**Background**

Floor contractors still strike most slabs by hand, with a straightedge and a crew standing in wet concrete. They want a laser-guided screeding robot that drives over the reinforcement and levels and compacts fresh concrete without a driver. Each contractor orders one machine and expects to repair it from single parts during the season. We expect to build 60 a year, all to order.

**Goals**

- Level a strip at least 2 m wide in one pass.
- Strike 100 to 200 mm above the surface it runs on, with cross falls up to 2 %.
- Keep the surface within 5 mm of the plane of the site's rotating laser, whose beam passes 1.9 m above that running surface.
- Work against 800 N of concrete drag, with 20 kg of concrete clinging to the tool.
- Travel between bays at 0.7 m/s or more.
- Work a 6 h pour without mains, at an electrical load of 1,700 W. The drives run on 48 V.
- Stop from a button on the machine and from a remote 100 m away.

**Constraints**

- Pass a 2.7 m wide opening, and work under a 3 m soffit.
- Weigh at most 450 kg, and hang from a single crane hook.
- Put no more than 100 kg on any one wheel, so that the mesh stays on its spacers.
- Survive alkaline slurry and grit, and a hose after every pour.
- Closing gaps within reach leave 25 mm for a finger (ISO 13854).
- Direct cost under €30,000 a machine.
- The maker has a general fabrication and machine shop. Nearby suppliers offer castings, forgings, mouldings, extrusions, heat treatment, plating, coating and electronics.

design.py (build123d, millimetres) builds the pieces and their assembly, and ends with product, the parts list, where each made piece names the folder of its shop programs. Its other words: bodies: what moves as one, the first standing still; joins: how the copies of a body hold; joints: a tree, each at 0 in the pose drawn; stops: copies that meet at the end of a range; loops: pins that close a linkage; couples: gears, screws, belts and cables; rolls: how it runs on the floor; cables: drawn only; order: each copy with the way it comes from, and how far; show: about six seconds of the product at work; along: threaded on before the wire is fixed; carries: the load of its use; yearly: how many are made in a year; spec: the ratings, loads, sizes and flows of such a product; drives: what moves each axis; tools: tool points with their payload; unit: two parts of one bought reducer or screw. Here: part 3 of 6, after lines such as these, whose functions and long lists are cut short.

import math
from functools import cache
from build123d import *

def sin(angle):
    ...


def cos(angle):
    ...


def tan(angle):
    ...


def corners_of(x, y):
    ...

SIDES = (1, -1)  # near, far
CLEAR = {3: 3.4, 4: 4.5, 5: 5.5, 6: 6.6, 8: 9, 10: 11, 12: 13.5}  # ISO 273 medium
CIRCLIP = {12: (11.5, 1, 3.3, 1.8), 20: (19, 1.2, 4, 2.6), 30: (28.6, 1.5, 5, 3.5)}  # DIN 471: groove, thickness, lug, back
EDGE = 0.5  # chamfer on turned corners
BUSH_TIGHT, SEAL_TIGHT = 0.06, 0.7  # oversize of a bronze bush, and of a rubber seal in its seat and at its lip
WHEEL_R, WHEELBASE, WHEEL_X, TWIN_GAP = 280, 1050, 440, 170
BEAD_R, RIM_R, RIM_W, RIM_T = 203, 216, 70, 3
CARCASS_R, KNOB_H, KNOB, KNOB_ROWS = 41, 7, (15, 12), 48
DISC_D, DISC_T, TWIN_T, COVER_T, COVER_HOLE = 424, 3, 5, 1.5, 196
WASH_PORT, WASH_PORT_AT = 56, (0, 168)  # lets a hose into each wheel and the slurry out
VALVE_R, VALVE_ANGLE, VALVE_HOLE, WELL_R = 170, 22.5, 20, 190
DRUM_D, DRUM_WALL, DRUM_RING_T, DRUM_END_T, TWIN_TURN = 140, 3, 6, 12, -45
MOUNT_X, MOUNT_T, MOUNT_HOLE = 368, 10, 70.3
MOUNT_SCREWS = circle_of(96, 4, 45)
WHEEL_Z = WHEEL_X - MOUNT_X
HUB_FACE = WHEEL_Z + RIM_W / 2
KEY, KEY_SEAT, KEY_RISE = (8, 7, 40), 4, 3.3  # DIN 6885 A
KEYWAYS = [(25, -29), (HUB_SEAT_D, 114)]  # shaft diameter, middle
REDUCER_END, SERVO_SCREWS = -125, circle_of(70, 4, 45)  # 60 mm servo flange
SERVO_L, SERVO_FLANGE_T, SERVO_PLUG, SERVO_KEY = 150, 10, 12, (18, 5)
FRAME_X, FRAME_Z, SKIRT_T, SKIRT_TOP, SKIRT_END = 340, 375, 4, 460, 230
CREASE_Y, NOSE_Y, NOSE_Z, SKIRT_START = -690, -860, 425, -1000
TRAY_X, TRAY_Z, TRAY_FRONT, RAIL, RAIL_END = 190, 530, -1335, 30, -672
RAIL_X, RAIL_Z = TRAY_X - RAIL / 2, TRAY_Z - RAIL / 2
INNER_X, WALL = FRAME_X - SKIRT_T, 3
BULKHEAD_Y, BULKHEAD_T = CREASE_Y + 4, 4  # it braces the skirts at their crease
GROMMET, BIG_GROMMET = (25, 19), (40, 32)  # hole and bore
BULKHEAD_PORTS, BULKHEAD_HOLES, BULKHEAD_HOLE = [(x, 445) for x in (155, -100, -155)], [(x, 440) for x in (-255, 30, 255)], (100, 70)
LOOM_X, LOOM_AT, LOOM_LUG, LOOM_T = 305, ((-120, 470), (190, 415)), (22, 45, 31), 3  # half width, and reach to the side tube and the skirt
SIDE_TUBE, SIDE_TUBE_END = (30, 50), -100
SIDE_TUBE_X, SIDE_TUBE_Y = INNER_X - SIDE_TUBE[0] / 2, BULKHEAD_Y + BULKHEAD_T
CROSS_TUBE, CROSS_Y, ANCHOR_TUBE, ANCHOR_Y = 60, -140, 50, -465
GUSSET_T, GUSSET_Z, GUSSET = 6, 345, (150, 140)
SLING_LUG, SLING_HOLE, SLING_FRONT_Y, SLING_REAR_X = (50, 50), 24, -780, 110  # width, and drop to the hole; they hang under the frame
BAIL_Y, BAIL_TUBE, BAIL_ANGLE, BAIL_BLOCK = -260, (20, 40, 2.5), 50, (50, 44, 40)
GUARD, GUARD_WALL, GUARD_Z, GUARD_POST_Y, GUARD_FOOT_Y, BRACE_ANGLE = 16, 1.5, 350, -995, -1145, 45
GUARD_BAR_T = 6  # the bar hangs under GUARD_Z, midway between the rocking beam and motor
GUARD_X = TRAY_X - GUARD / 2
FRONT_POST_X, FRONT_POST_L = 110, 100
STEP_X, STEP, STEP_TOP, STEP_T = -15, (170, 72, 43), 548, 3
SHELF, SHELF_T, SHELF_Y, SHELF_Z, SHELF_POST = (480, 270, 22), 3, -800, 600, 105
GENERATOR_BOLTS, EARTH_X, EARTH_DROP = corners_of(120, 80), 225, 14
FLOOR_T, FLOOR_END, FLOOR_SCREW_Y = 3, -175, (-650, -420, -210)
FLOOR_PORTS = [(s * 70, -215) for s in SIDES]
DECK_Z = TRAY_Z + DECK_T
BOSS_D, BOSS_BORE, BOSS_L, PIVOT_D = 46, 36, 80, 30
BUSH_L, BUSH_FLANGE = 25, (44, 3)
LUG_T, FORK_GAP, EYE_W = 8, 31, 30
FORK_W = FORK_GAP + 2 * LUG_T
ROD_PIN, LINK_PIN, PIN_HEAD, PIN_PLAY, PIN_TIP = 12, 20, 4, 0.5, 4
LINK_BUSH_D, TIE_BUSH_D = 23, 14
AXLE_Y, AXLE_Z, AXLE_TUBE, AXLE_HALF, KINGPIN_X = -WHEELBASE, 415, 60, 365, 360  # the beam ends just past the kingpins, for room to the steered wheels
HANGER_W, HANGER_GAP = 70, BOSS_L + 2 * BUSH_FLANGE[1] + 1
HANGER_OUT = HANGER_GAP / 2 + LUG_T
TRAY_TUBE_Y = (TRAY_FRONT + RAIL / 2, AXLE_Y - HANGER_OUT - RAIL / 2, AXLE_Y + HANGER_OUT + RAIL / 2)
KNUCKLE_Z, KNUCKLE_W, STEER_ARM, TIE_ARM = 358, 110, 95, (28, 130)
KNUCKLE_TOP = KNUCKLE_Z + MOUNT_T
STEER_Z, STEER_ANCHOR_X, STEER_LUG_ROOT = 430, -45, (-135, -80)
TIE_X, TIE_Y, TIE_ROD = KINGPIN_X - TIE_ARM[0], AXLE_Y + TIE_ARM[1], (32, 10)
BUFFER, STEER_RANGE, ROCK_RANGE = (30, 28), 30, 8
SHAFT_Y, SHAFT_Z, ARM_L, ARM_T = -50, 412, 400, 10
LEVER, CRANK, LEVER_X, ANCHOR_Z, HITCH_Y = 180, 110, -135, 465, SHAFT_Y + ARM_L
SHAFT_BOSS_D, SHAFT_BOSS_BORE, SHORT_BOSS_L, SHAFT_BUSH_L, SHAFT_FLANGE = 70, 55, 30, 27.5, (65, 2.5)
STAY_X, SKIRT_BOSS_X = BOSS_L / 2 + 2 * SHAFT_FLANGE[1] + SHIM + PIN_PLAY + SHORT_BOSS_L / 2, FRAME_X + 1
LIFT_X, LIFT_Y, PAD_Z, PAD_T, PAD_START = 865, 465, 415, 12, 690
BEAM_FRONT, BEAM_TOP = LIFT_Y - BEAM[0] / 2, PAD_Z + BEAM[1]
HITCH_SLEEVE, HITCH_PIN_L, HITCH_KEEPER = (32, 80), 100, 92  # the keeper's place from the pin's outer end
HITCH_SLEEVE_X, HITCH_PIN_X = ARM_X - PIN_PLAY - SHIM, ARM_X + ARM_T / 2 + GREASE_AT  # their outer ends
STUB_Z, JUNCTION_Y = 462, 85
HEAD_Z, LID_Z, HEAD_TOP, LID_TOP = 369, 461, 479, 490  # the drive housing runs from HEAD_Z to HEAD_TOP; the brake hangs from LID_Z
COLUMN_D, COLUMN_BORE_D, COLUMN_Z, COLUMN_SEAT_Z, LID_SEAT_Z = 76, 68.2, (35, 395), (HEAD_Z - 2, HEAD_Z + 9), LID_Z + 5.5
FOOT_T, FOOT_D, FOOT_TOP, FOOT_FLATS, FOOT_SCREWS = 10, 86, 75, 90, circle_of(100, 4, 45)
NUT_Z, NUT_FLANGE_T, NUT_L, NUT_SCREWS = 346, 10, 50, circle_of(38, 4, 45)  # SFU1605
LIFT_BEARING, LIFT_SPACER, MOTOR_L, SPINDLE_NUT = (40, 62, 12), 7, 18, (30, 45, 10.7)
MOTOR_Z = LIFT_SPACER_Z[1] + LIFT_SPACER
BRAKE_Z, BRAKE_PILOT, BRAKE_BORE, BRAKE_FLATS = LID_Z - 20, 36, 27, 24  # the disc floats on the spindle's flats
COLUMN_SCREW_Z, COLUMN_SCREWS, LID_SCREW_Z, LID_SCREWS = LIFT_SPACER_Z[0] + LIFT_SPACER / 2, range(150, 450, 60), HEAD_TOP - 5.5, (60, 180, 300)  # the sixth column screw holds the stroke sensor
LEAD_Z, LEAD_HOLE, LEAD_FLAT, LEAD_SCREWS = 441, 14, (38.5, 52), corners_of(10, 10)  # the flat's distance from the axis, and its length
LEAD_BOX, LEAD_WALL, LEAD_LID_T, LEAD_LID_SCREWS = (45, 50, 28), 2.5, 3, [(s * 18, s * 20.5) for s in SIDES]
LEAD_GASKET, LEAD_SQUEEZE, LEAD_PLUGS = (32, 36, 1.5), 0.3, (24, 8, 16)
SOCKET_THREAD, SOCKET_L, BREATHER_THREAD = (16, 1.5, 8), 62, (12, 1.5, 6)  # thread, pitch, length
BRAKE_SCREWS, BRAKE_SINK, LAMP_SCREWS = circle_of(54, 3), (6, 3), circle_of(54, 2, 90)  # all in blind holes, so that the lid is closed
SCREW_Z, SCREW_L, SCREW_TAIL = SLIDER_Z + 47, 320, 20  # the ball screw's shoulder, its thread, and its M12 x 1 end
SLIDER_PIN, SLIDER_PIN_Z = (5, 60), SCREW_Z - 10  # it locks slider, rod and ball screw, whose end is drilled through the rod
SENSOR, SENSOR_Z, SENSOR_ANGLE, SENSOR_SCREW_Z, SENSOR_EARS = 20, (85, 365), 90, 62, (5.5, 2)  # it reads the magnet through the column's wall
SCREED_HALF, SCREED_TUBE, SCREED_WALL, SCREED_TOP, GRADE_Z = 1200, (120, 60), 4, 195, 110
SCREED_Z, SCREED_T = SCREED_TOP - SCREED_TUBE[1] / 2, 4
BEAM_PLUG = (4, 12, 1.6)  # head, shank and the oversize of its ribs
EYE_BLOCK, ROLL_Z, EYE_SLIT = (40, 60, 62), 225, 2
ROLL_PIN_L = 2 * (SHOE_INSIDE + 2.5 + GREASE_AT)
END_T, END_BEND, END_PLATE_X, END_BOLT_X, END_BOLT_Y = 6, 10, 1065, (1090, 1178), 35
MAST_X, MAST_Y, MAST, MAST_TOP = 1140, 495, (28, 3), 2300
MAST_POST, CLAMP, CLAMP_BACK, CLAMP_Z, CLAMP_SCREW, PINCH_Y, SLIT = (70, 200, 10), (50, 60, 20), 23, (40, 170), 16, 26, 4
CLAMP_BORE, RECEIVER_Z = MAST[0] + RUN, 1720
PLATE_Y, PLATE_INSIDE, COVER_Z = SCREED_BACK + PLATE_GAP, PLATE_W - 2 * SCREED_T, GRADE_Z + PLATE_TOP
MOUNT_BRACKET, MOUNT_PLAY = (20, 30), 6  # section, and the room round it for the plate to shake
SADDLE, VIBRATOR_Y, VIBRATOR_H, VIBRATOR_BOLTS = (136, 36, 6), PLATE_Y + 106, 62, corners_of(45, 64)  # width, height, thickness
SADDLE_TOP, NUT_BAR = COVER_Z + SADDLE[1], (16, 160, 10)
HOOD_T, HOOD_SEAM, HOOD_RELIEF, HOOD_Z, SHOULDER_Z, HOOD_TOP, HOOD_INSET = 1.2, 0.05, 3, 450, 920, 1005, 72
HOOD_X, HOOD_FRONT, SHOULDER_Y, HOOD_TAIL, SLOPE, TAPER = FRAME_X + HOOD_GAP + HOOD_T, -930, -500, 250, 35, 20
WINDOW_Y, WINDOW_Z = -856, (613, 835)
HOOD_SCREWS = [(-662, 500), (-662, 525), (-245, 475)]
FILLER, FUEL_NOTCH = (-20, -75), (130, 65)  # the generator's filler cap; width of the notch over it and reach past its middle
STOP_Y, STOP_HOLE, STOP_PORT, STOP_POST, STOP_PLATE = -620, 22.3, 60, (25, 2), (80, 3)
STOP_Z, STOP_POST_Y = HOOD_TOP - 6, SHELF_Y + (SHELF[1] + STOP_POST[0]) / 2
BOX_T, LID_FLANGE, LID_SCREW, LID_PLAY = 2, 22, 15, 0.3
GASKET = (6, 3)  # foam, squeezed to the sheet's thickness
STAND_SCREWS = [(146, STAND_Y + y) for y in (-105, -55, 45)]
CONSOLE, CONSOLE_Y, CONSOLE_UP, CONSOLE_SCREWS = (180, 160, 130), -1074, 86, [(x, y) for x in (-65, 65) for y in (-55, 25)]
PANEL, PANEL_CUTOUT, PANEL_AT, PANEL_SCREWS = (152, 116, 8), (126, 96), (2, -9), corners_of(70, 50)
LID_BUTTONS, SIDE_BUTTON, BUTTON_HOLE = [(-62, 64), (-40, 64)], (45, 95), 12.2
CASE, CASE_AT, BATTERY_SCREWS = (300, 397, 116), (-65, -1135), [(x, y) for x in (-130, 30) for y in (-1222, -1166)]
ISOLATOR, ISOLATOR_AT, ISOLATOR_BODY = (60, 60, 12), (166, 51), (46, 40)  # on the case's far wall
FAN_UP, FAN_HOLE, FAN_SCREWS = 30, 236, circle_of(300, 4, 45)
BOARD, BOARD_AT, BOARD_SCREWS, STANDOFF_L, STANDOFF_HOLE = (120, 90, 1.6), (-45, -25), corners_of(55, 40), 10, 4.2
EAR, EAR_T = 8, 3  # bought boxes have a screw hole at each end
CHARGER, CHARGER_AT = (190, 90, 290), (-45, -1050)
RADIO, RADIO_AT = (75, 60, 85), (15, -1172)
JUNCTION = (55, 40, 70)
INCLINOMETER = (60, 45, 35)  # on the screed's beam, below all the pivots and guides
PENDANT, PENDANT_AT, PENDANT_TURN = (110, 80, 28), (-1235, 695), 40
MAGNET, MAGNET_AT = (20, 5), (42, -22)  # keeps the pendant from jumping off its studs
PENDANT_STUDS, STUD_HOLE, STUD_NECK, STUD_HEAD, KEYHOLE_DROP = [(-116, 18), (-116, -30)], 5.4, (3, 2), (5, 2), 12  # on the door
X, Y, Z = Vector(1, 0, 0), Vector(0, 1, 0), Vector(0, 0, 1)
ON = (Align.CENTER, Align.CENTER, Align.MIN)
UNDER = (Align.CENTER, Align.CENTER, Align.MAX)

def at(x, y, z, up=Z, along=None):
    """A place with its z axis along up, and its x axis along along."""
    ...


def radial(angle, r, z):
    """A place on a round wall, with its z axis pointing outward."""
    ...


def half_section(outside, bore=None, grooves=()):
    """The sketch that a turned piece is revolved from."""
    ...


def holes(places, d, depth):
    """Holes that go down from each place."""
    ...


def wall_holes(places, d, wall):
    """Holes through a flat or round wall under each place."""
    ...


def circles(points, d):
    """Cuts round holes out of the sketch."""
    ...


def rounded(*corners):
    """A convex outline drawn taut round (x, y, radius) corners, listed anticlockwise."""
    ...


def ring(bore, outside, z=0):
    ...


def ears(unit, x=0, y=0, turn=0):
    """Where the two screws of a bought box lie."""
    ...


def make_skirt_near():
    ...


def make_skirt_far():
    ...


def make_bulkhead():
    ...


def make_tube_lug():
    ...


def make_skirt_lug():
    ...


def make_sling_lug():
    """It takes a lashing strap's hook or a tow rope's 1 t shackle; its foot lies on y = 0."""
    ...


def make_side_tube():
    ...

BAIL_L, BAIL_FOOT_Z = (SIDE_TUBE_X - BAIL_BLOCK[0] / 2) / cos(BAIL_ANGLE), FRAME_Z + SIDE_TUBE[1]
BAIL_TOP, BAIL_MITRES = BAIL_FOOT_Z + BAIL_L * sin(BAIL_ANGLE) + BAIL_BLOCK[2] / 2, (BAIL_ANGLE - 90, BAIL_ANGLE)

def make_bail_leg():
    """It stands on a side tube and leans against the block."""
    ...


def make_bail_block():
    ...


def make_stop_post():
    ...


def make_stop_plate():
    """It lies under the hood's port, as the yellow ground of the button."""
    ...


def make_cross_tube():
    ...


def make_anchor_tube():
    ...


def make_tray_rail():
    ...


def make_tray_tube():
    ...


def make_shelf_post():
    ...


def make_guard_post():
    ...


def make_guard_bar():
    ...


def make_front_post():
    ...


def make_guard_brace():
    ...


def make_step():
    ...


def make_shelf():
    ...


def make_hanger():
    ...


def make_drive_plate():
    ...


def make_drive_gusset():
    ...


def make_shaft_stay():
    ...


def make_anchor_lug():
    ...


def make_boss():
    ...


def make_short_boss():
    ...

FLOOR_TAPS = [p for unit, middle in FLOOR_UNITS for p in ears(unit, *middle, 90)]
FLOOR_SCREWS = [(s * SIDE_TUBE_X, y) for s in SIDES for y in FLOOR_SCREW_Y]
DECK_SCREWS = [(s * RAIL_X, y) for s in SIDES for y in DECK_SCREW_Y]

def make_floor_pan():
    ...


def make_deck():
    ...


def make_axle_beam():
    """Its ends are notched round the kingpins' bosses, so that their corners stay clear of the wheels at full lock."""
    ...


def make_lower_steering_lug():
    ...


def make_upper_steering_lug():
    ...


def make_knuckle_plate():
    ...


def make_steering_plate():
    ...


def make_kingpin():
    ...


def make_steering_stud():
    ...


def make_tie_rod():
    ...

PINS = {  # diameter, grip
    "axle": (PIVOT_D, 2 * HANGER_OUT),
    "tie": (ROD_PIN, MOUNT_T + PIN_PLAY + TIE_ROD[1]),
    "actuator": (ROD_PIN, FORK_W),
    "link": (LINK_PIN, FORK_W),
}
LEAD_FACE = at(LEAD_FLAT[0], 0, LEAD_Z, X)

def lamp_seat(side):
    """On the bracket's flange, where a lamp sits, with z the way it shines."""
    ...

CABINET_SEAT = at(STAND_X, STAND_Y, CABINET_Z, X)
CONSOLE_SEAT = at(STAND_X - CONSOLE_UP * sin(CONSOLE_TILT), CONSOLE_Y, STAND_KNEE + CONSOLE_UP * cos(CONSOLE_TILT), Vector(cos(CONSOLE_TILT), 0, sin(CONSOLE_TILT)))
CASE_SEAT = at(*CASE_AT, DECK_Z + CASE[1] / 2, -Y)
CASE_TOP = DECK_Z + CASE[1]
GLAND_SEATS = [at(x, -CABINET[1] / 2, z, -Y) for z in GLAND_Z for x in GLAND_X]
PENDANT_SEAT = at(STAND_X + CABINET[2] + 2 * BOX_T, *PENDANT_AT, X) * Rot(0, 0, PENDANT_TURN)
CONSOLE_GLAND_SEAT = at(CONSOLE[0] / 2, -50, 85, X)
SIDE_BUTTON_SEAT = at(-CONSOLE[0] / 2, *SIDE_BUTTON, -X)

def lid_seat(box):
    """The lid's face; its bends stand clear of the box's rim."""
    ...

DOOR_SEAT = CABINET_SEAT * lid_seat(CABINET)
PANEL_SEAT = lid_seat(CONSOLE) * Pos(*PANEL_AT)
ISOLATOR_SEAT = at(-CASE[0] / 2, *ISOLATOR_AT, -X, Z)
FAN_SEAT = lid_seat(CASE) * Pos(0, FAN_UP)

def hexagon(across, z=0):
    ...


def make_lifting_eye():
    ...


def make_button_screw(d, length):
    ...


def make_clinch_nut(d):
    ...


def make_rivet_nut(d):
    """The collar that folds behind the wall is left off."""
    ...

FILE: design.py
def make_o_ring(bore, cord):
    with BuildPart() as seal:
        Torus((bore + cord) / 2, cord / 2)
    return seal.part


def make_gasket(box):
    """It lines the lid, over the box's rim."""
    width, t = GASKET
    with BuildPart() as gasket:
        with Locations((0, 0, box[2] + BOX_T)):
            Box(*box[:2], t, align=UNDER)
        fillet(gasket.edges().group_by(Axis.Z)[-1], BOX_T - LID_PLAY)
        with Locations((0, 0, box[2] + BOX_T)):
            Box(box[0] - 2 * width, box[1] - 2 * width, t, align=UNDER, mode=Mode.SUBTRACT)
    return gasket.part


EDGE_TRIM, WINDOW_TRIM = (2 * (TRAY_X - RAIL) - 10, BULKHEAD_T), (WINDOW_Z[1] - WINDOW_Z[0] - 2, HOOD_T)  # length and sheet


def make_edge_trim(length, t):
    """It sits on an edge that lies along x at z = 0."""
    with BuildPart() as trim:
        with Locations((0, 0, 2)):
            Box(length, t + 4, 12, align=UNDER)
        fillet(trim.edges().filter_by(Axis.X).group_by(Axis.Z)[-1], 2)
        Box(length, t, 10, align=UNDER, mode=Mode.SUBTRACT)
    return trim.part


def make_ring_terminal():
    with BuildPart() as terminal:
        with BuildSketch():
            add(rounded((0, 0, 6), (3, 20, 0), (-3, 20, 0)))
            circles([(0, 0)], 6.4)
        extrude(amount=1)
        with Locations(at(0, 12, 3, Y)):
            Cylinder(2.8, 8, align=ON)
    return terminal.part


def make_bush(bore, outside, length, z=0):
    return make_ring(bore, outside + BUSH_TIGHT, length, z)


def make_ring(bore, outside, height, z=0):
    with BuildPart() as washer:
        extrude(ring(bore, outside, z), height)
    return washer.part


def make_circlip(d):
    groove, t, lug, back = CIRCLIP[d]
    inner, gap = groove / 2, 0.18 * d
    with BuildPart() as clip:
        with BuildSketch():
            with Locations((0, 0.2 * back)):
                Circle(inner + 0.8 * back)
            with Locations((0, -0.6 * inner)):
                Rectangle(gap + 2 * lug, inner + lug, align=(Align.CENTER, Align.MAX))
            Circle(inner + lug, mode=Mode.INTERSECT)
            Circle(inner, mode=Mode.SUBTRACT)
            Rectangle(gap, inner + 2 * lug, align=(Align.CENTER, Align.MAX), mode=Mode.SUBTRACT)
        extrude(amount=t)
    return clip.part


def make_grommet(hole, bore, t):
    """It sits in a panel from z = 0 to t."""
    with BuildPart() as grommet:
        extrude(ring(bore, hole), t)
        for z in (-2.2, t):
            extrude(ring(bore, hole + 3, z), 2.2)
    return grommet.part


def make_key():
    with BuildPart() as key:
        with BuildSketch():
            SlotOverall(KEY[2], KEY[0])
        extrude(amount=KEY[1])
    return key.part

def make_flanged_bush(bore, outside, length, flange):
    with BuildPart() as bush:
        extrude(ring(bore, flange[0]), flange[1])
        extrude(ring(bore, outside + BUSH_TIGHT), -length)
        chamfer(bush.edges().filter_by(GeomType.CIRCLE).group_by(SortBy.RADIUS)[0], 2 * EDGE)
    return bush.part


def make_wash_plug():
    """It sits in the wheel's cover from z = 0 to COVER_T."""
    with BuildPart() as plug:
        extrude(ring(0, WASH_PORT + 8), -1.5)
        extrude(ring(WASH_PORT - 6, WASH_PORT), COVER_T)
        extrude(ring(WASH_PORT - 6, WASH_PORT + 3, COVER_T), 2.2)
    return plug.part


def make_beam_plug():
    head, shank, over = BEAM_PLUG
    w, h = (size - 2 * SCREED_WALL for size in SCREED_TUBE)
    with BuildPart() as plug:
        with BuildSketch():
            RectangleRounded(SCREED_TUBE[0] - 1, SCREED_TUBE[1] - 1, 1.5 * SCREED_WALL)
        extrude(amount=head)
        chamfer(plug.edges().group_by(Axis.Z)[-1], head / 2)
        Box(w - 3, h - 3, shank, align=UNDER)
        with BuildSketch(*[Plane.XY.offset(z) for z in (-10, -7, -4)]):
            RectangleRounded(w + over, h + over, 0.5 * SCREED_WALL + over / 2)  # ribs that bend into the tube
        extrude(amount=0.8)
        Box(w - 9, h - 9, shank, align=UNDER, mode=Mode.SUBTRACT)
    return plug.part


def make_inner_ring(bore, outside, width):
    return make_ring(bore, bore + 0.3 * (outside - bore), width)


def make_outer_ring(bore, outside, width):
    with BuildPart() as race:
        extrude(ring(outside - 0.3 * (outside - bore), outside), width)
        extrude(ring(bore + 0.3 * (outside - bore) + 0.2, outside, 0.4), width - 0.8)  # balls and seals
    return race.part


def make_lip_seal(bore, outside, width):
    with BuildPart() as seal:
        extrude(ring(bore - SEAL_TIGHT, outside + SEAL_TIGHT), width)
        extrude(ring(bore + (outside - bore) / 3, outside - (outside - bore) / 4), 0.6 * width, mode=Mode.SUBTRACT)
    return seal.part


def make_rubber_mount(d, height, stud, stud_length, tapped=0):
    with BuildPart() as mount:
        Cylinder(d / 2, height, align=ON)
        Cylinder(stud / 2, stud_length, align=UNDER)
        if tapped:
            holes([at(0, 0, height)], stud, tapped)
    return mount.part


# Bought units


def make_rim():
    half = RIM_W / 2
    side = [(WELL_R + RIM_T, 10), (BEAD_R, 16), (BEAD_R, half - RIM_T), (RIM_R, half - RIM_T), (RIM_R, half), (BEAD_R - RIM_T, half), (BEAD_R - RIM_T, 18), (WELL_R, 11)]
    with BuildPart() as rim:
        with BuildSketch(Plane.XZ):
            Polygon(*side, *[(r, -z) for r, z in side[::-1]], align=None)
        revolve(axis=Axis.Z)
        wall_holes([radial(VALVE_ANGLE, WELL_R + RIM_T, 0)], 8.3, RIM_T)
    return rim.part


VALVE_BODY = 14


def make_tyre_valve():
    """The shank points to +z through the rim, and the stem to +x at the hole in the disc."""
    drop = WELL_R - VALVE_R
    with BuildPart() as valve:
        Cylinder(4, 9, align=ON)
        Cylinder(VALVE_BODY / 2, drop + 7, align=UNDER)
        with Locations(at(0, 0, -drop, X)):
            Cylinder(3.85, RIM_W / 2 - 2, align=ON)  # 8V1 thread for the air chuck
    return valve.part


def make_tyre():
    middle, bead = WHEEL_R - KNOB_H - CARCASS_R, RIM_W - 2 * RIM_T
    rows = [(0, (-56, 0, 56)), (0.5, (-27, 27))]  # part of a pitch, angles round the carcass
    with BuildPart() as tyre:
        with BuildSketch(Plane.XZ):
            with Locations((middle, 0)):
                Circle(CARCASS_R)
            with Locations((RIM_R + 0.5, 0)):
                Rectangle(CARCASS_R, 3 * CARCASS_R, align=(Align.MAX, Align.CENTER), mode=Mode.SUBTRACT)
            with Locations((BEAD_R, 0)):
                Rectangle(RIM_R - BEAD_R + 2, bead, align=(Align.MIN, Align.CENTER))
                Rectangle(RIM_R - BEAD_R + 8, bead - 16, align=(Align.MIN, Align.CENTER), mode=Mode.SUBTRACT)
            with Locations((middle + 3, 0)):
                Ellipse(CARCASS_R - 12, CARCASS_R - 9, mode=Mode.SUBTRACT)
        revolve(axis=Axis.Z)
        with Locations(*[Rot(0, 0, (k + step) * 360 / KNOB_ROWS) * Pos(middle, 0, 0) * Rot(0, 90 + a, 0) * Pos(0, 0, CARCASS_R + KNOB_H - 0.1) for k in range(KNOB_ROWS) for step, angles in rows for a in angles]):
            Box(KNOB[1], KNOB[0], KNOB_H + 2, align=UNDER)
    return tyre.part


def make_reducer_case():
    with BuildPart() as case:
        revolve(half_section((REDUCER_END + 25, [(90, -25), (115, -MOUNT_T), (70, -7)])), Axis.Z)
        with Locations((0, 0, REDUCER_END)):
            Box(64, 64, 25, align=ON)
        revolve(half_section((REDUCER_END - 1, [(50.1, REDUCER_END + 4), (32, -96), (72, -55), (42, -6)])), Axis.Z, mode=Mode.SUBTRACT)
        holes([at(x, y, -MOUNT_T) for x, y in MOUNT_SCREWS], 8, 15)
        holes([at(x, y, REDUCER_END, -Z) for x, y in SERVO_SCREWS], 5, 13)
    return case.part


def make_reducer_output():
    d, _ = KEYWAYS[0]
    with BuildPart() as output:
        revolve(half_section((-86, [(71, -55.2), (41.8, -8)])), Axis.Z)
        Cylinder(d / 2, 53, align=UNDER, mode=Mode.SUBTRACT)
        with Locations(((d / 2 + KEY_RISE) / 2, 0, 0)):
            Box(d / 2 + KEY_RISE, KEY[0], 53, align=UNDER, mode=Mode.SUBTRACT)
    return output.part


def make_reducer_input():
    with BuildPart() as sun:
        revolve(half_section((REDUCER_END + 6, [(31.8, -95.8), (50, -86.3)]), (REDUCER_END + 6, [(14, -94)])), Axis.Z)
        with Locations((7, 0, REDUCER_END)):
            Box(4.4, SERVO_KEY[1], 31, align=ON, mode=Mode.SUBTRACT)
    return sun.part


def make_servo_stator():
    with BuildPart() as stator:
        with Locations((0, 0, REDUCER_END)):
            Box(60, 60, SERVO_L, align=UNDER)
            Cylinder(25, 3, align=ON)
        holes([at(x, y, REDUCER_END) for x, y in SERVO_SCREWS], CLEAR[5], SERVO_FLANGE_T)
        holes([at(1.1 * x, 1.1 * y, REDUCER_END - SERVO_FLANGE_T) for x, y in SERVO_SCREWS], 18, SERVO_L)
        revolve(half_section((REDUCER_END - 95, [(14.2, REDUCER_END - 80), (33, REDUCER_END - 18), (14.2, REDUCER_END + 4)])), Axis.Z, mode=Mode.SUBTRACT)
        with Locations((0, 0, REDUCER_END - SERVO_L)):
            Cylinder(10, SERVO_PLUG, align=UNDER)  # one plug for power, brake and encoder
    return stator.part


def make_servo_rotor():
    with BuildPart() as rotor:
        revolve(half_section((REDUCER_END - 94, [(14, REDUCER_END - 79.8), (32, REDUCER_END - 18.2), (14, REDUCER_END + 30)])), Axis.Z)
        with Locations((7, 0, REDUCER_END + 10)):
            Box(4, SERVO_KEY[1], SERVO_KEY[0], align=ON)
    return rotor.part


ACTUATOR_PISTON = 70  # where the rod's inner end lies, drawn in


def make_actuator_case(closed, stroke):
    """The rear pin lies along y through the origin, the rod points to +z and the motor lies at -x."""
    nose = closed - 30
    with BuildPart() as case:
        with BuildSketch(Plane.XY.offset(22)):
            with Locations((-26, 0)):
                SlotCenterToCenter(52, 58)
        extrude(amount=45)
        with Locations((-52, 0, 67)):
            Cylinder(27, 105, align=ON)
        with Locations((0, 0, 67)):
            Cylinder(20, nose - 67, align=ON)
        with BuildSketch(Plane.XZ):
            add(rounded((0, 0, 14), (14, 22, 0), (-14, 22, 0)))
            circles([(0, 0)], ROD_PIN)
        extrude(amount=EYE_W / 2, both=True)
        revolve(half_section((ACTUATOR_PISTON - 0.5, [(33, ACTUATOR_PISTON + stroke + 20.5), (25.2, nose + 1)])), Axis.Z, mode=Mode.SUBTRACT)
    return case.part


def make_actuator_rod(closed):
    """The front pin lies along y through the origin."""
    tail = ACTUATOR_PISTON - closed
    with BuildPart() as rod:
        revolve(half_section((tail, [(32.8, tail + 20), (25, 0)])), Axis.Z)
        Cylinder(14, EYE_W, rotation=(90, 0, 0))
        Cylinder(ROD_PIN / 2, EYE_W, rotation=(90, 0, 0), mode=Mode.SUBTRACT)
    return rod.part


def make_ball_screw():
    with BuildPart() as screw:
        revolve(half_section((SCREW_Z - SCREW_TAIL, [(12, SCREW_Z), (16, SCREW_Z + SCREW_L)])), Axis.Z)
        holes([at(6, 0, SLIDER_PIN_Z, X)], SLIDER_PIN[0], 12)
    return screw.part


def make_ball_nut():
    with BuildPart() as nut:
        revolve(half_section((NUT_Z, [(48, NUT_Z + NUT_FLANGE_T), (28, NUT_Z + NUT_L)]), (NUT_Z, [(16.1, NUT_Z + NUT_L)])), Axis.Z)
        holes([at(x, y, NUT_Z, -Z) for x, y in NUT_SCREWS], CLEAR[5], NUT_FLANGE_T)
    return nut.part


def make_lift_stator():
    with BuildPart() as stator:
        extrude(ring(51, 70, MOTOR_Z), MOTOR_L)
        extrude(ring(52, 66, MOTOR_Z - 5), MOTOR_L + 10)
    return stator.part


def make_brake_field():
    with BuildPart() as field:
        extrude(ring(BRAKE_PILOT, 62, BRAKE_Z), LID_Z - BRAKE_Z)
        extrude(ring(0, 49, BRAKE_Z + 5), 3.4, mode=Mode.SUBTRACT)
        holes([at(x, y, LID_Z) for x, y in BRAKE_SCREWS], CLEAR[3], LID_Z - BRAKE_Z)
        holes([at(x, y, BRAKE_Z, -Z) for x, y in BRAKE_SCREWS], *BRAKE_SINK)
    return field.part


def make_brake_disc():
    with BuildPart() as disc:
        extrude(ring(0, 34, BRAKE_Z + 0.5), 14)
        extrude(ring(0, 48, BRAKE_Z + 5.2), 3)
        with BuildSketch(Plane.XY.offset(BRAKE_Z)):
            Circle(BRAKE_BORE / 2)
            Rectangle(BRAKE_FLATS, BRAKE_BORE, mode=Mode.INTERSECT)
        extrude(amount=LID_Z - BRAKE_Z, mode=Mode.SUBTRACT)
    return disc.part


def make_stroke_sensor():
    """It lies against the column on +x, with one ear on the foot and the other on the tube."""
    low, high = SENSOR_Z
    with BuildPart() as sensor:
        with Locations((COLUMN_D / 2 + SENSOR / 2, 0, low)):
            Box(SENSOR, SENSOR, high - low, align=ON)
        for d, t, z, root in zip((FOOT_D, COLUMN_D), SENSOR_EARS, (SENSOR_SCREW_Z, COLUMN_SCREW_Z), SENSOR_Z):
            with BuildSketch(Plane.YZ.offset(d / 2)):
                with Locations((0, (z + root) / 2)):
                    SlotCenterToCenter(abs(z - root), 14, rotation=90)
                circles([(0, z)], CLEAR[4])
            extrude(amount=t)
    return sensor.part


def make_tube_plug(d, wall):
    bore = d - 2 * wall
    with BuildPart() as plug:
        revolve(half_section((-12, [(bore - 3, 0), (d, 4)])), Axis.Z)
        for z in (-10, -7, -4):
            extrude(ring(bore - 4, bore + 0.6, z), 0.8)  # ribs that bend into the tube
        with Locations((0, 0, 2.5)):
            Cylinder((bore - 6) / 2, 15, align=UNDER, mode=Mode.SUBTRACT)
    return plug.part


SOCKET_SEAT, BREATHER_SEAT = at(0, -LEAD_BOX[1] / 2, 15, -Y), at(LEAD_BOX[0] / 2, -6, 15, X)


def make_lead_box():
    w, h, depth = LEAD_BOX
    with BuildPart() as case:
        with BuildSketch():
            RectangleRounded(w, h, 4)
        extrude(amount=depth)
        with BuildSketch(Plane.XY.offset(depth)):
            RectangleRounded(w - 2 * LEAD_WALL, h - 2 * LEAD_WALL, 1.5)
            circles(LEAD_LID_SCREWS, 8)
        extrude(amount=LEAD_WALL - depth, mode=Mode.SUBTRACT)
        holes([at(x, y, depth) for x, y in LEAD_LID_SCREWS], 4, 10)
        holes([at(0, 0, LEAD_WALL)], LEAD_HOLE, LEAD_WALL)
        holes([at(x, y, LEAD_WALL) for x, y in LEAD_SCREWS], CLEAR[4], LEAD_WALL)
        holes([SOCKET_SEAT], SOCKET_THREAD[0] + 0.2, LEAD_WALL)
        holes([BREATHER_SEAT], BREATHER_THREAD[0] + 0.2, LEAD_WALL)
    return case.part


def make_lead_box_lid():
    with BuildPart() as lid:
        with BuildSketch():
            RectangleRounded(*LEAD_BOX[:2], 4)
            circles(LEAD_LID_SCREWS, CLEAR[4])
        extrude(amount=LEAD_LID_T)
    return lid.part


def make_lead_plugs():
    with BuildPart() as plugs:
        Box(*LEAD_PLUGS, align=(Align.CENTER, Align.MAX, Align.MIN))
    return plugs.part


def make_socket():
    """With its plug."""
    d, _, length = SOCKET_THREAD
    with BuildPart() as socket:
        revolve(half_section((-length, [(d, 0), (18, 18), (21, SOCKET_L - 12), (16, SOCKET_L)])), Axis.Z)
        extrude(hexagon(19), 4)
    return socket.part


def make_breather():
    d, _, length = BREATHER_THREAD
    with BuildPart() as breather:
        revolve(half_section((-length, [(d, 0), (15, 8)])), Axis.Z)
        extrude(hexagon(16), 3)
    return breather.part


LAMP = (84, 64, 40)


def make_lamp_body():
    with BuildPart() as body:
        with BuildSketch():
            RectangleRounded(*LAMP[:2], 8)
        extrude(amount=LAMP[2])
        with BuildSketch(Plane.XY.offset(LAMP[2])):
            RectangleRounded(LAMP[0] - 12, LAMP[1] - 12, 4)
        extrude(amount=-3, mode=Mode.SUBTRACT)
        Cylinder(3, 14, align=UNDER)
    return body.part


def make_lamp_glass():
    with BuildPart() as glass:
        with BuildSketch(Plane.XY.offset(LAMP[2])):
            RectangleRounded(LAMP[0] - 12, LAMP[1] - 12, 4)
        extrude(amount=-3)
    return glass.part


RECEIVER_COLLAR, RECEIVER_WINDOW = 40, (100, 290)


def make_receiver_core():
    d, height = RECEIVER_WINDOW
    top = RECEIVER_COLLAR + height
    with BuildPart() as core:
        revolve(half_section((0, [(80, RECEIVER_COLLAR - 8), (d, RECEIVER_COLLAR), (d - 16, top), (d, top + 10)]), (0, [(MAST[0] + 0.1, top + 10)])), Axis.Z)
        holes([at(0, 40, 16, Y)], 8, 40)
        with Locations(at(0, -38, 16, -Y)):
            Cylinder(8, 40, align=ON)  # screw-locked plug
    return core.part


def make_receiver_window():
    d, height = RECEIVER_WINDOW
    with BuildPart() as window:
        with BuildSketch(Plane.XY.offset(RECEIVER_COLLAR)):
            RegularPolygon(d / 2, 12)
            Circle(d / 2 - 8, mode=Mode.SUBTRACT)
        extrude(amount=height)
    return window.part


def make_clamp_knob():
    with BuildPart() as knob:
        Cylinder(4, 35, align=UNDER)
        revolve(half_section((0, [(14, 14), (30, 26)])), Axis.Z)
    return knob.part


VIBRATOR_INLET = VIBRATOR_H + 73


def make_vibrator_case():
    """It stands on z = 0, with its shaft along x."""
    with BuildPart() as case:
        with Locations(at(0, 0, VIBRATOR_H, X)):
            Cylinder(54, 130)
            Cylinder(50, 240)
        fillet(case.edges().group_by(Axis.X)[0] + case.edges().group_by(Axis.X)[-1], 14)
        Box(116, 152, 10, align=ON)
        Box(100, 60, 30, align=ON)
        with Locations((0, 0, VIBRATOR_INLET)):
            Box(56, 50, 28, align=UNDER)  # terminal box
        holes([at(x, y, 10) for x, y in VIBRATOR_BOLTS], CLEAR[8], 10)
        with Locations(at(0, 0, VIBRATOR_H, X)):
            Cylinder(7.6, 200, mode=Mode.SUBTRACT)
            Cylinder(23, 90.4, mode=Mode.SUBTRACT)
        with Locations(*[at(s * 92, 0, VIBRATOR_H, X) for s in SIDES]):
            Cylinder(43, 30, mode=Mode.SUBTRACT)
        holes([at(0, 0, VIBRATOR_INLET)], 8, VIBRATOR_INLET - VIBRATOR_H)  # cable inlet
    return case.part


def make_vibrator_rotor():
    with BuildPart() as rotor:
        with Locations(at(0, 0, VIBRATOR_H, X)):
            Cylinder(7.5, 208)
            Cylinder(22, 90)
        with Locations(*[at(s * 92, 0, VIBRATOR_H - 15, X) for s in SIDES]):
            Cylinder(26, 20)  # eccentric weights
    return rotor.part


GENERATOR = (464, 260, 345)


def make_generator_case():
    length, width, height = GENERATOR
    with BuildPart() as case:
        with BuildSketch(Plane.XZ):
            add(rounded((20 - length / 2, 30, 20), (length / 2 - 20, 30, 20), (length / 2 - 100, height - 100, 100), (100 - length / 2, height - 100, 100)))
        extrude(amount=width / 2, both=True)
        fillet(case.faces().filter_by(Plane.XZ).edges(), 18)
        with BuildSketch(Plane.XZ):
            with Locations((0, height - 5)):
                RectangleRounded(240, 84, 35)
                RectangleRounded(190, 48, 20, mode=Mode.SUBTRACT)
        extrude(amount=16, both=True)  # handle
        with Locations(*GENERATOR_BOLTS):
            Cylinder(18, 12, align=ON)
        holes([at(x, y, 0, -Z) for x, y in GENERATOR_BOLTS], 8, 16)
        with Locations(at(-length / 2, -90, 120, -X)):
            Cylinder(14, 26, align=ON)  # tail pipe, blowing out of the far window
        with Locations((*FILLER, height)):
            Cylinder(38, 8, align=ON)  # spill collar
            Cylinder(34, 8, align=ON, mode=Mode.SUBTRACT)
            Cylinder(28, 14, align=ON)  # filler cap under the hood's notch
    return case.part


def make_generator_panel():
    face = at(GENERATOR[0] / 2, 0, 135, X)
    with BuildPart() as panel:
        with BuildSketch(Plane(face)):
            RectangleRounded(206, 205, 16)
        extrude(amount=6)
        with Locations(*[face * Pos(x, y, 6) for x, y in ((-62, -48), (10, -48), (10, 10))]):
            Cylinder(21, 6, align=ON)  # sockets
        with Locations(face * Pos(10, 66, 6)):
            Box(40, 22, 4, align=ON)  # hour meter
        with Locations(face * Pos(-70, 40, 6)):
            Cylinder(28, 9, align=ON)  # start and stop dial, in the hood's window
    return panel.part


BATTERY = (284, 102, 335)


def make_battery():
    with BuildPart() as pack:
        with Locations((CASE_AT[0], CASE_AT[1] - CASE[2] / 2, 0)):
            Box(*BATTERY, align=ON)
        fillet(pack.edges().filter_by(Axis.Z), 8)
        holes([at(x, y, 0, -Z) for x, y in BATTERY_SCREWS], 6, 12)
    return pack.part


FAN = (270, 56)


def make_fan_shroud():
    d, depth = FAN
    with BuildPart() as shroud:
        revolve(half_section((0, [(d, depth)]), (0, [(d - 12, depth)])), Axis.Z)
        with BuildSketch():
            with PolarLocations(d / 2 + 8, 4, 45):
                SlotOverall(34, 20)
            Circle(d / 2 - 6, mode=Mode.SUBTRACT)
            circles(FAN_SCREWS, CLEAR[5])
        extrude(amount=EAR_T)
        with BuildSketch(Plane.XY.offset(depth - 4)):
            Circle(46)
            for r in range(54, d // 2 - 8, 11):
                add(ring(2 * r, 2 * r + 6))
            with PolarLocations(0, 4):
                Rectangle(d / 2 - 3, 8, align=(Align.MIN, Align.CENTER))
        extrude(amount=4)  # guard
        revolve(half_section((8, [(24, 12), (12, 30.2), (70, depth - 2)])), Axis.Z)  # motor
    return shroud.part


def make_fan_wheel():
    with BuildPart() as wheel:
        extrude(ring(12.1, 84, 12.2), 17.8)
        with Locations(*[Rot(0, 0, a) * Pos(81, 0, 21) * Rot(20, 0, 0) for a in range(0, 360, 60)]):
            Box(88, 40, 2)
    return wheel.part


def make_unit(unit, ribs=0):
    """A bought box on a foot with a screw hole at each end."""
    length, width, height = unit
    with BuildPart() as box:
        with BuildSketch():
            RectangleRounded(length, width, 4)
        extrude(amount=height)
        Box(length + 4 * EAR, min(width - 8, 40), EAR_T, align=ON)
        holes([at(x, y, EAR_T) for x, y in ears(unit)], CLEAR[5], EAR_T)
        if ribs:
            with Locations((0, -width / 2, height / 2)), GridLocations(length / (ribs + 1), 0, ribs, 1):
                Box(length / (ribs + 1) / 2, width / 3, height - 20, mode=Mode.SUBTRACT)  # heat sink
    return box.part


def make_radio():
    with BuildPart() as radio:
        add(make_unit(RADIO))
        with Locations((20, 15, RADIO[2])):
            Cylinder(9, 45, align=ON)  # stub aerial
    return radio.part


def make_isolator():
    d, depth = ISOLATOR_BODY
    with BuildPart() as isolator:
        add(make_unit(ISOLATOR))
        Cylinder(d / 2, depth, align=UNDER)
        with Locations((0, 0, ISOLATOR[2])):
            Cylinder(24, 6, align=ON)
            Box(54, 14, 24, align=ON)  # handle
    return isolator.part


def make_panel_bezel():
    with BuildPart() as bezel:
        with BuildSketch():
            RectangleRounded(*PANEL[:2], 5)
        extrude(amount=PANEL[2])
        with BuildSketch():
            RectangleRounded(PANEL_CUTOUT[0] - 1, PANEL_CUTOUT[1] - 1, 3)
        extrude(amount=-34)
        with Locations((0, 0, PANEL[2])):
            Box(PANEL[0] - 30, PANEL[1] - 24, 2, align=UNDER, mode=Mode.SUBTRACT)
        holes([at(x, y, 0, -Z) for x, y in PANEL_SCREWS], 4, 7)
    return bezel.part


def make_panel_screen():
    with BuildPart() as screen:
        with Locations((0, 0, PANEL[2] - 2)):
            Box(PANEL[0] - 30, PANEL[1] - 24, 1, align=ON)
    return screen.part


def make_push_button():
    with BuildPart() as button:
        revolve(half_section((-16, [(12, 0), (14, 2), (10, 4)])), Axis.Z)
    return button.part


PENDANT_KEYS = [(-22, 22), (-4, 22), (22, 22), (36, 22), (-8, 2), (14, 0), (-6, -18)]


def make_pendant_case():
    """Two keyholes in its back slide down over the studs on the door."""
    studs = [(PENDANT_SEAT.inverse() * DOOR_SEAT * Pos(x, y)).position for x, y in PENDANT_STUDS]
    down = Vector(0, -KEYHOLE_DROP).rotate(Axis.Z, -PENDANT_TURN)
    with BuildPart() as case:
        with BuildSketch():
            RectangleRounded(*PENDANT[:2], 6)
        extrude(amount=PENDANT[2])
        holes([at(*MAGNET_AT, 0, -Z)], *MAGNET)
        for stud in studs:
            for d, z, depth in ((STUD_NECK[0], 0, STUD_NECK[1]), (STUD_HEAD[0] + 0.4, STUD_NECK[1] - 0.2, STUD_HEAD[1] + 0.6)):
                with BuildSketch(Plane.XY.offset(z)):
                    SlotCenterPoint(stud + down / 2, stud, d)
                extrude(amount=depth, mode=Mode.SUBTRACT)
            holes([at(*(stud + down), -Z)], STUD_HEAD[0] + 0.4, STUD_NECK[1])
    return case.part


def make_pendant_key():
    with BuildPart() as key:
        Cylinder(5, 3, align=ON)
    return key.part


def make_stop_button():
    with BuildPart() as button:
        revolve(half_section((-22, [(22, 0), (30, 14), (20, 24)])), Axis.Z)
        extrude(ring(0, 40, 24), 16)
        fillet(button.edges().group_by(Axis.Z)[-1], 9)
    return button.part


def make_stop_contacts():
    with BuildPart() as block:
        Box(42, 32, 55, align=UNDER)
        Cylinder(11, 22, align=UNDER, mode=Mode.SUBTRACT)
    return block.part


def make_gland():
    with BuildPart() as gland:
        Cylinder(10, 10, align=UNDER)
        extrude(hexagon(24), 16)
        Cylinder(10, 24, align=ON)
        holes([at(0, 0, 24)], 10, 34)
    return gland.part


# Where things sit

AXLES = [(s, y) for y in (AXLE_Y, 0) for s in SIDES]  # front near, front far, rear near, rear far
CORNERS = [at(s * MOUNT_X, y, WHEEL_R, X * s, Y * s) for s, y in AXLES]
SHAFTS = [corner * Rot(0, 0, 90) for corner in CORNERS]
DRUMS = [corner * Pos(0, 0, HUB_FACE + DISC_T) * Rot(0, 0, TWIN_TURN) for corner in CORNERS[2:]]
WHEELS = [corner * Pos(0, 0, WHEEL_Z) for corner in CORNERS] + [drum * Pos(0, 0, TWIN_GAP - RIM_W / 2 - DISC_T) for drum in DRUMS]
VALVES = [wheel * radial(VALVE_ANGLE, math.sqrt(WELL_R**2 - (VALVE_BODY / 2) ** 2), 0) for wheel in WHEELS]
TUBE_LUGS = [at(s * LOOM_X, LOOM_AT[0][0], LOOM_AT[0][1], -Y) for s in SIDES]
SKIRT_LUGS = [at(s * LOOM_X, LOOM_AT[1][0], LOOM_AT[1][1], -Y, Z * s) for s in SIDES]
EARTH = at(EARTH_X, SHELF_Y - SHELF[1] / 2, SHELF_Z - EARTH_DROP, -Y)
SLING_LUGS = [at(s * x, y, z, -X) for x, y, z in ((RAIL_X, SLING_FRONT_Y, TRAY_Z - RAIL), (SLING_REAR_X, CROSS_Y, FRAME_Z - CROSS_TUBE)) for s in SIDES]
BAIL_LEGS = [at(s * SIDE_TUBE_X, BAIL_Y, BAIL_FOOT_Z, Vector(-s * cos(BAIL_ANGLE), 0, sin(BAIL_ANGLE)), Vector(s * sin(BAIL_ANGLE), 0, cos(BAIL_ANGLE))) for s in SIDES]
WINDOW_EDGES = [at(s * (HOOD_X - (CREASE_Y - WINDOW_Y) * tan(TAPER)), WINDOW_Y, sum(WINDOW_Z) / 2, Vector(-s * sin(TAPER), -cos(TAPER), 0), Z) * Pos(0, s * HOOD_T / 2) for s in SIDES]
LIFTS = [Pos(s * LIFT_X, LIFT_Y, PAD_Z) for s in SIDES]
DRIVE_HEADS = [LIFTS[0], LIFTS[1] * Rot(0, 0, 180)]
LEAD_BOXES = [head * LEAD_FACE * Pos(0, 0, LEAD_GASKET[2] - LEAD_SQUEEZE) for head in DRIVE_HEADS]
LIFT_SOCKETS, BREATHERS = ([box * seat for box in LEAD_BOXES] for seat in (SOCKET_SEAT, BREATHER_SEAT))
SENSOR_SCREWS = [radial(SENSOR_ANGLE, d / 2 + t, z) for d, t, z in zip((FOOT_D, COLUMN_D), SENSOR_EARS, (SENSOR_SCREW_Z, COLUMN_SCREW_Z))]
LAMPS = [lift * Pos(0, 0, LID_TOP) * lamp_seat(s) for lift in LIFTS for s in SIDES]
BOSSES = [at(s * KINGPIN_X, AXLE_Y, AXLE_Z) for s in SIDES] + [at(0, AXLE_Y, AXLE_Z, Y)]
ROCKER = at(0, SHAFT_Y, SHAFT_Z, X)
SHORT_BOSSES = [at(s * SKIRT_BOSS_X, SHAFT_Y, SHAFT_Z, X * s) for s in SIDES] + [at(s * (STAY_X - SHORT_BOSS_L / 2), SHAFT_Y, SHAFT_Z, X * -s) for s in SIDES]
ACTUATOR_ENDS = [  # rear pin, front pin, toward the motor: steering, raise, pitch
    (Vector(STEER_ANCHOR_X, AXLE_Y - STEER_ARM, STEER_Z), Vector(KINGPIN_X, AXLE_Y - STEER_ARM, STEER_Z), -Y),
    *[(Vector(x, ANCHOR_Y, ANCHOR_Z), Vector(x, SHAFT_Y, SHAFT_Z + LEVER), Z) for x in (LEVER_X, 0)],
]
ACTUATORS = [at(*rear, (front - rear).normalized(), (front - rear).cross((front - rear).cross(motor)).normalized()) for rear, front, motor in ACTUATOR_ENDS]
ACTUATOR_LENGTHS = [(front - rear).length for rear, front, _ in ACTUATOR_ENDS]
PIN_SEATS = {
    "axle": [at(0, AXLE_Y - HANGER_OUT, AXLE_Z, Y)],
    "tie": [at(s * TIE_X, TIE_Y, KNUCKLE_Z + PINS["tie"][1], -Z) for s in SIDES],
    "actuator": [at(STEER_ANCHOR_X, AXLE_Y - STEER_ARM, STEER_Z + FORK_W / 2, -Z)]
    + [at(end.X + s * FORK_W / 2, end.Y, end.Z, X * -s) for s, ends in zip((-1, 1), ACTUATOR_ENDS[1:]) for end in ends[:2]],
    "link": [at(FORK_W / 2, y, SHAFT_Z - CRANK, -X) for y in (SHAFT_Y, HITCH_Y)],
}
HITCH_PINS, HITCH_SLEEVES = ([at(s * x, HITCH_Y, SHAFT_Z, X * -s) for s in SIDES] for x in (HITCH_PIN_X, HITCH_SLEEVE_X))
ROLL_PINS = [at(s * LIFT_X, LIFT_Y - ROLL_PIN_L / 2, ROLL_Z, Y) for s in SIDES]
KEEPERS = [pin * at(0, 0, z, X) for pins, z in ((HITCH_PINS, HITCH_KEEPER), (ROLL_PINS, ROLL_PIN_L / 2)) for pin in pins]
NIPPLES = [
    *[pin * at(0, 0, 0, -Z) for pin in HITCH_PINS], *[pin * at(0, 0, -PIN_HEAD, -Z) for pin in PIN_SEATS["link"]], *[pin * end for pin in ROLL_PINS for end in (at(0, 0, 0, -Z), Pos(0, 0, ROLL_PIN_L))],
]
FORK = (FORK_GAP / 2, -FORK_W / 2)
MASTS = [Pos(s * MAST_X, MAST_Y, SCREED_TOP + END_T) for s in SIDES]
MAST_POSTS = [mast * at(0, -CLAMP_BACK, 0, -Y) for mast in MASTS]
CLAMPS = [mast * Pos(0, 0, z) for mast in MASTS for z in CLAMP_Z]
RECEIVERS = [Pos(s * MAST_X, MAST_Y, RECEIVER_Z) for s in SIDES]
VIBRATOR_SEAT, GENERATOR_SEAT = Pos(0, VIBRATOR_Y, SADDLE_TOP), Pos(0, SHELF_Y, SHELF_Z)
CONSOLE_LID, CONSOLE_PANEL, BOARD_SEAT = CONSOLE_SEAT * lid_seat(CONSOLE), CONSOLE_SEAT * PANEL_SEAT, CABINET_SEAT * Pos(*BOARD_AT, STANDOFF_L)
GLANDS = [CABINET_SEAT * seat for seat in GLAND_SEATS] + [CONSOLE_SEAT * CONSOLE_GLAND_SEAT]
BOXES = [(CONSOLE_SEAT, CONSOLE), (CASE_SEAT, CASE)]
PLATE_FRONT, BEAM_UNDER = PLATE_Y + SCREED_T, SCREED_TOP - SCREED_TUBE[1]
BRACKET_TOP = SCREED_TOP + MOUNT_BRACKET[1]
CASE_FIXINGS = [  # fan, radio and isolator, on the outside of the sheet
    *[CASE_SEAT * FAN_SEAT * Pos(x, y) for x, y in FAN_SCREWS], *[Pos(x, y, CASE_TOP) for x, y in ears(RADIO, *RADIO_AT)], *[CASE_SEAT * ISOLATOR_SEAT * Pos(x, y) for x, y in ears(ISOLATOR)],
]
BUTTONS = [CONSOLE_LID * Pos(x, y) for x, y in LID_BUTTONS] + [CONSOLE_SEAT * SIDE_BUTTON_SEAT]
JUNCTIONS = [lift * Pos(0, JUNCTION_Y) for lift in LIFTS] + [Pos(0, LIFT_Y, BEAM_TOP)]
INCLINOMETER_SEAT = Pos(0, LIFT_Y, SCREED_TOP)
BEAM_SCREWS = [seat * Pos(x, y) for seat, unit in ((JUNCTIONS[2], JUNCTION), (INCLINOMETER_SEAT, INCLINOMETER)) for x, y in ears(unit)]


def clips(kind):
    return [seat * Pos(0, 0, PINS[kind][1] + PIN_PLAY + 0.05) for seat in PIN_SEATS[kind]]


def bushed(seat):
    """Both ends of a boss."""
    return [seat * Rot(turn, 0, 0) * Pos(0, 0, BOSS_L / 2) for turn in (0, 180)]


def on_floor(middle):
    return Pos(*middle, FRAME_Z) * Rot(0, 0, 90)


def each(piece, places):
    return [place * piece for place in places]


def spread(seats, points, z=0, flip=False):
    """A pattern of places on each seat."""
    return [seat * Pos(x, y, z) * Rot(180 * flip, 0, 0) for seat in seats for x, y in points]


if __name__ == "__main__":
    here = Location()

    assembly = Compound(children=[
        here * make_skirt_near(),  # Skirt near-1
        here * make_skirt_far(),  # Skirt far-1
        at(0, SIDE_TUBE_Y, 0, -Y) * make_bulkhead(),  # Bulkhead-1
        *each(make_side_tube(), [at(s * SIDE_TUBE_X, SIDE_TUBE_Y, FRAME_Z + SIDE_TUBE[1] / 2, Y) for s in SIDES]),  # Side tube
        at(MOUNT_T - MOUNT_X, CROSS_Y, FRAME_Z - CROSS_TUBE / 2, X) * make_cross_tube(),  # Cross tube-1
        at(SIDE_TUBE[0] - INNER_X, ANCHOR_Y, FRAME_Z + ANCHOR_TUBE / 2, X) * make_anchor_tube(),  # Anchor tube-1
        *each(make_tray_rail(), [at(s * RAIL_X, TRAY_FRONT, RAIL_Z, Y) for s in SIDES]),  # Tray rail
        *each(make_tray_tube(), [at(RAIL - TRAY_X, y, RAIL_Z, X) for y in TRAY_TUBE_Y]),  # Tray tube
        *each(make_shelf_post(), [Pos(x, SHELF_Y + y, TRAY_Z) for x, y in corners_of(RAIL_X, SHELF_POST)]),  # Shelf post
        at(0, SHELF_Y, SHELF_Z, -Z) * make_shelf(),  # Shelf-1
        *each(make_guard_post(), [Pos(s * GUARD_X, GUARD_POST_Y, GUARD_Z) for s in SIDES]),  # Guard post
        *each(make_guard_bar(), [at(s * GUARD_X, GUARD_FOOT_Y - GUARD, GUARD_Z - GUARD_BAR_T / 2, Y) for s in SIDES]),  # Guard bar
        *each(make_guard_brace(), [at(s * GUARD_X, GUARD_FOOT_Y, GUARD_Z, Vector(0, -sin(BRACE_ANGLE), cos(BRACE_ANGLE)), Vector(0, -cos(BRACE_ANGLE), -sin(BRACE_ANGLE))) for s in SIDES]),  # Guard brace
        at(FRONT_POST_X, TRAY_TUBE_Y[0], TRAY_Z - RAIL, -Z) * make_front_post(),  # Front post-1
        Pos(STEP_X, TRAY_FRONT - STEP_T, STEP_TOP) * make_step(),  # Step-1
        *each(make_hanger(), [at(0, AXLE_Y + y, AXLE_Z, -Y) for y in (-HANGER_GAP / 2, HANGER_OUT)]),  # Hanger
        *each(make_drive_plate(), [at(x, 0, WHEEL_R, X) for x in (MOUNT_X - MOUNT_T, -MOUNT_X)]),  # Drive plate
        *each(make_drive_gusset(), [at(s * (MOUNT_X - MOUNT_T), CROSS_Y + CROSS_TUBE / 2, GUSSET_Z + GUSSET_T * (s < 0), Z * s, X * s) for s in SIDES]),  # Drive gusset
        *each(make_shaft_stay(), [at(s * STAY_X - LUG_T / 2, SHAFT_Y, SHAFT_Z, X) for s in SIDES]),  # Shaft stay
        *each(make_short_boss(), [seat * Pos(0, 0, -SHORT_BOSS_L) for seat in SHORT_BOSSES]),  # Short boss
        *each(make_anchor_lug(), [at(x + side, ANCHOR_Y, ANCHOR_Z, X) for x in (LEVER_X, 0) for side in FORK]),  # Anchor lug
        *each(make_tube_lug(), TUBE_LUGS),  # Tube lug
        *each(make_skirt_lug(), SKIRT_LUGS),  # Skirt lug
        *each(make_sling_lug(), SLING_LUGS),  # Sling lug
        *each(make_bail_leg(), BAIL_LEGS),  # Bail leg
        Pos(0, BAIL_Y, BAIL_TOP) * make_bail_block(),  # Bail block-1
        Pos(0, BAIL_Y, BAIL_TOP) * make_lifting_eye(),  # Lifting eye-1
        Pos(0, STOP_POST_Y, SHELF_Z - SHELF[2]) * make_stop_post(),  # Stop post-1
        Pos(0, STOP_Y, STOP_Z - STOP_PLATE[1]) * make_stop_plate(),  # Stop plate-1
        *each(make_grommet(*BIG_GROMMET, BULKHEAD_T), [at(x, SIDE_TUBE_Y, z, -Y) for x, z in BULKHEAD_PORTS]),  # Bulkhead grommet
        Pos(0, BULKHEAD_Y + BULKHEAD_T / 2, TRAY_Z - RAIL) * make_edge_trim(*EDGE_TRIM),  # Edge trim-1
        *each(make_rivet_nut(6), [at(x, y, FRAME_Z, -Z) for x, y in FLOOR_SCREWS] + [Pos(x, y, TRAY_Z) for x, y in DECK_SCREWS] + [at(s * RAIL_X, AXLE_Y, TRAY_Z - RAIL, -Z) for s in SIDES]),  # Frame rivet nut
        *each(make_clinch_nut(6), [at(s * INNER_X, y, z, X * -s) for s in SIDES for y, z in HOOD_SCREWS] + [at(x, y, TRAY_Z, -Z) for x, y in STAND_SCREWS]),  # Frame clinch nut
        *each(make_clinch_nut(5), [at(x, y, FRAME_Z - FLOOR_T, -Z) for x, y in FLOOR_TAPS] + [at(x, y, TRAY_Z, -Z) for x, y in ears(CHARGER, *CHARGER_AT)]),  # Unit clinch nut
        Pos(0, 0, FRAME_Z - FLOOR_T) * make_floor_pan(),  # Floor pan-1
        *each(make_grommet(*GROMMET, FLOOR_T), [Pos(x, y, FRAME_Z - FLOOR_T) for x, y in FLOOR_PORTS] + TUBE_LUGS + SKIRT_LUGS),  # Grommet
        *each(make_button_screw(6, 16), [at(x, y, FRAME_Z - FLOOR_T, -Z) for x, y in FLOOR_SCREWS]),  # Floor screw
        Pos(0, 0, TRAY_Z) * make_deck(),  # Deck-1
        *each(make_button_screw(6, 16), [Pos(x, y, DECK_Z) for x, y in DECK_SCREWS]),  # Deck screw
        *each(make_rubber_mount(*BUFFER, 6, 12), [at(s * RAIL_X, AXLE_Y, TRAY_Z - RAIL, -Z) for s in SIDES]),  # Axle buffer

        at(0, AXLE_Y, AXLE_Z, X) * make_axle_beam(),  # Axle beam-1
        *each(make_boss(), [seat * Pos(0, 0, -BOSS_L / 2) for seat in BOSSES]),  # Boss
        *each(make_flanged_bush(PIVOT_D, BOSS_BORE, BUSH_L, BUSH_FLANGE), [end for seat in BOSSES for end in bushed(seat)]),  # Flanged bush
        Pos(STEER_ANCHOR_X, AXLE_Y - STEER_ARM, STEER_Z - FORK_W / 2) * make_lower_steering_lug(),  # Lower steering lug-1
        Pos(STEER_ANCHOR_X, AXLE_Y - STEER_ARM, AXLE_Z + AXLE_TUBE / 2) * make_upper_steering_lug(),  # Upper steering lug-1
        *each(make_knuckle_plate(), [corner * Pos(0, 0, -MOUNT_T) for corner in CORNERS[:2]]),  # Knuckle plate
        *each(make_steering_plate(), [at(s * KINGPIN_X, AXLE_Y, KNUCKLE_Z + MOUNT_T * (s < 0), Z * s, X * s) for s in SIDES]),  # Steering plate
        *each(make_kingpin(), [Pos(s * KINGPIN_X, AXLE_Y, KNUCKLE_Z) for s in SIDES]),  # Kingpin
        Pos(KINGPIN_X, AXLE_Y - STEER_ARM, KNUCKLE_Z) * make_steering_stud(),  # Steering stud-1
        Pos(0, TIE_Y, KNUCKLE_TOP + PIN_PLAY) * make_tie_rod(),  # Tie rod-1
        *each(make_bush(ROD_PIN, TIE_BUSH_D, TIE_ROD[1]), [Pos(s * TIE_X, TIE_Y, KNUCKLE_TOP + PIN_PLAY) for s in SIDES]),  # Tie bush
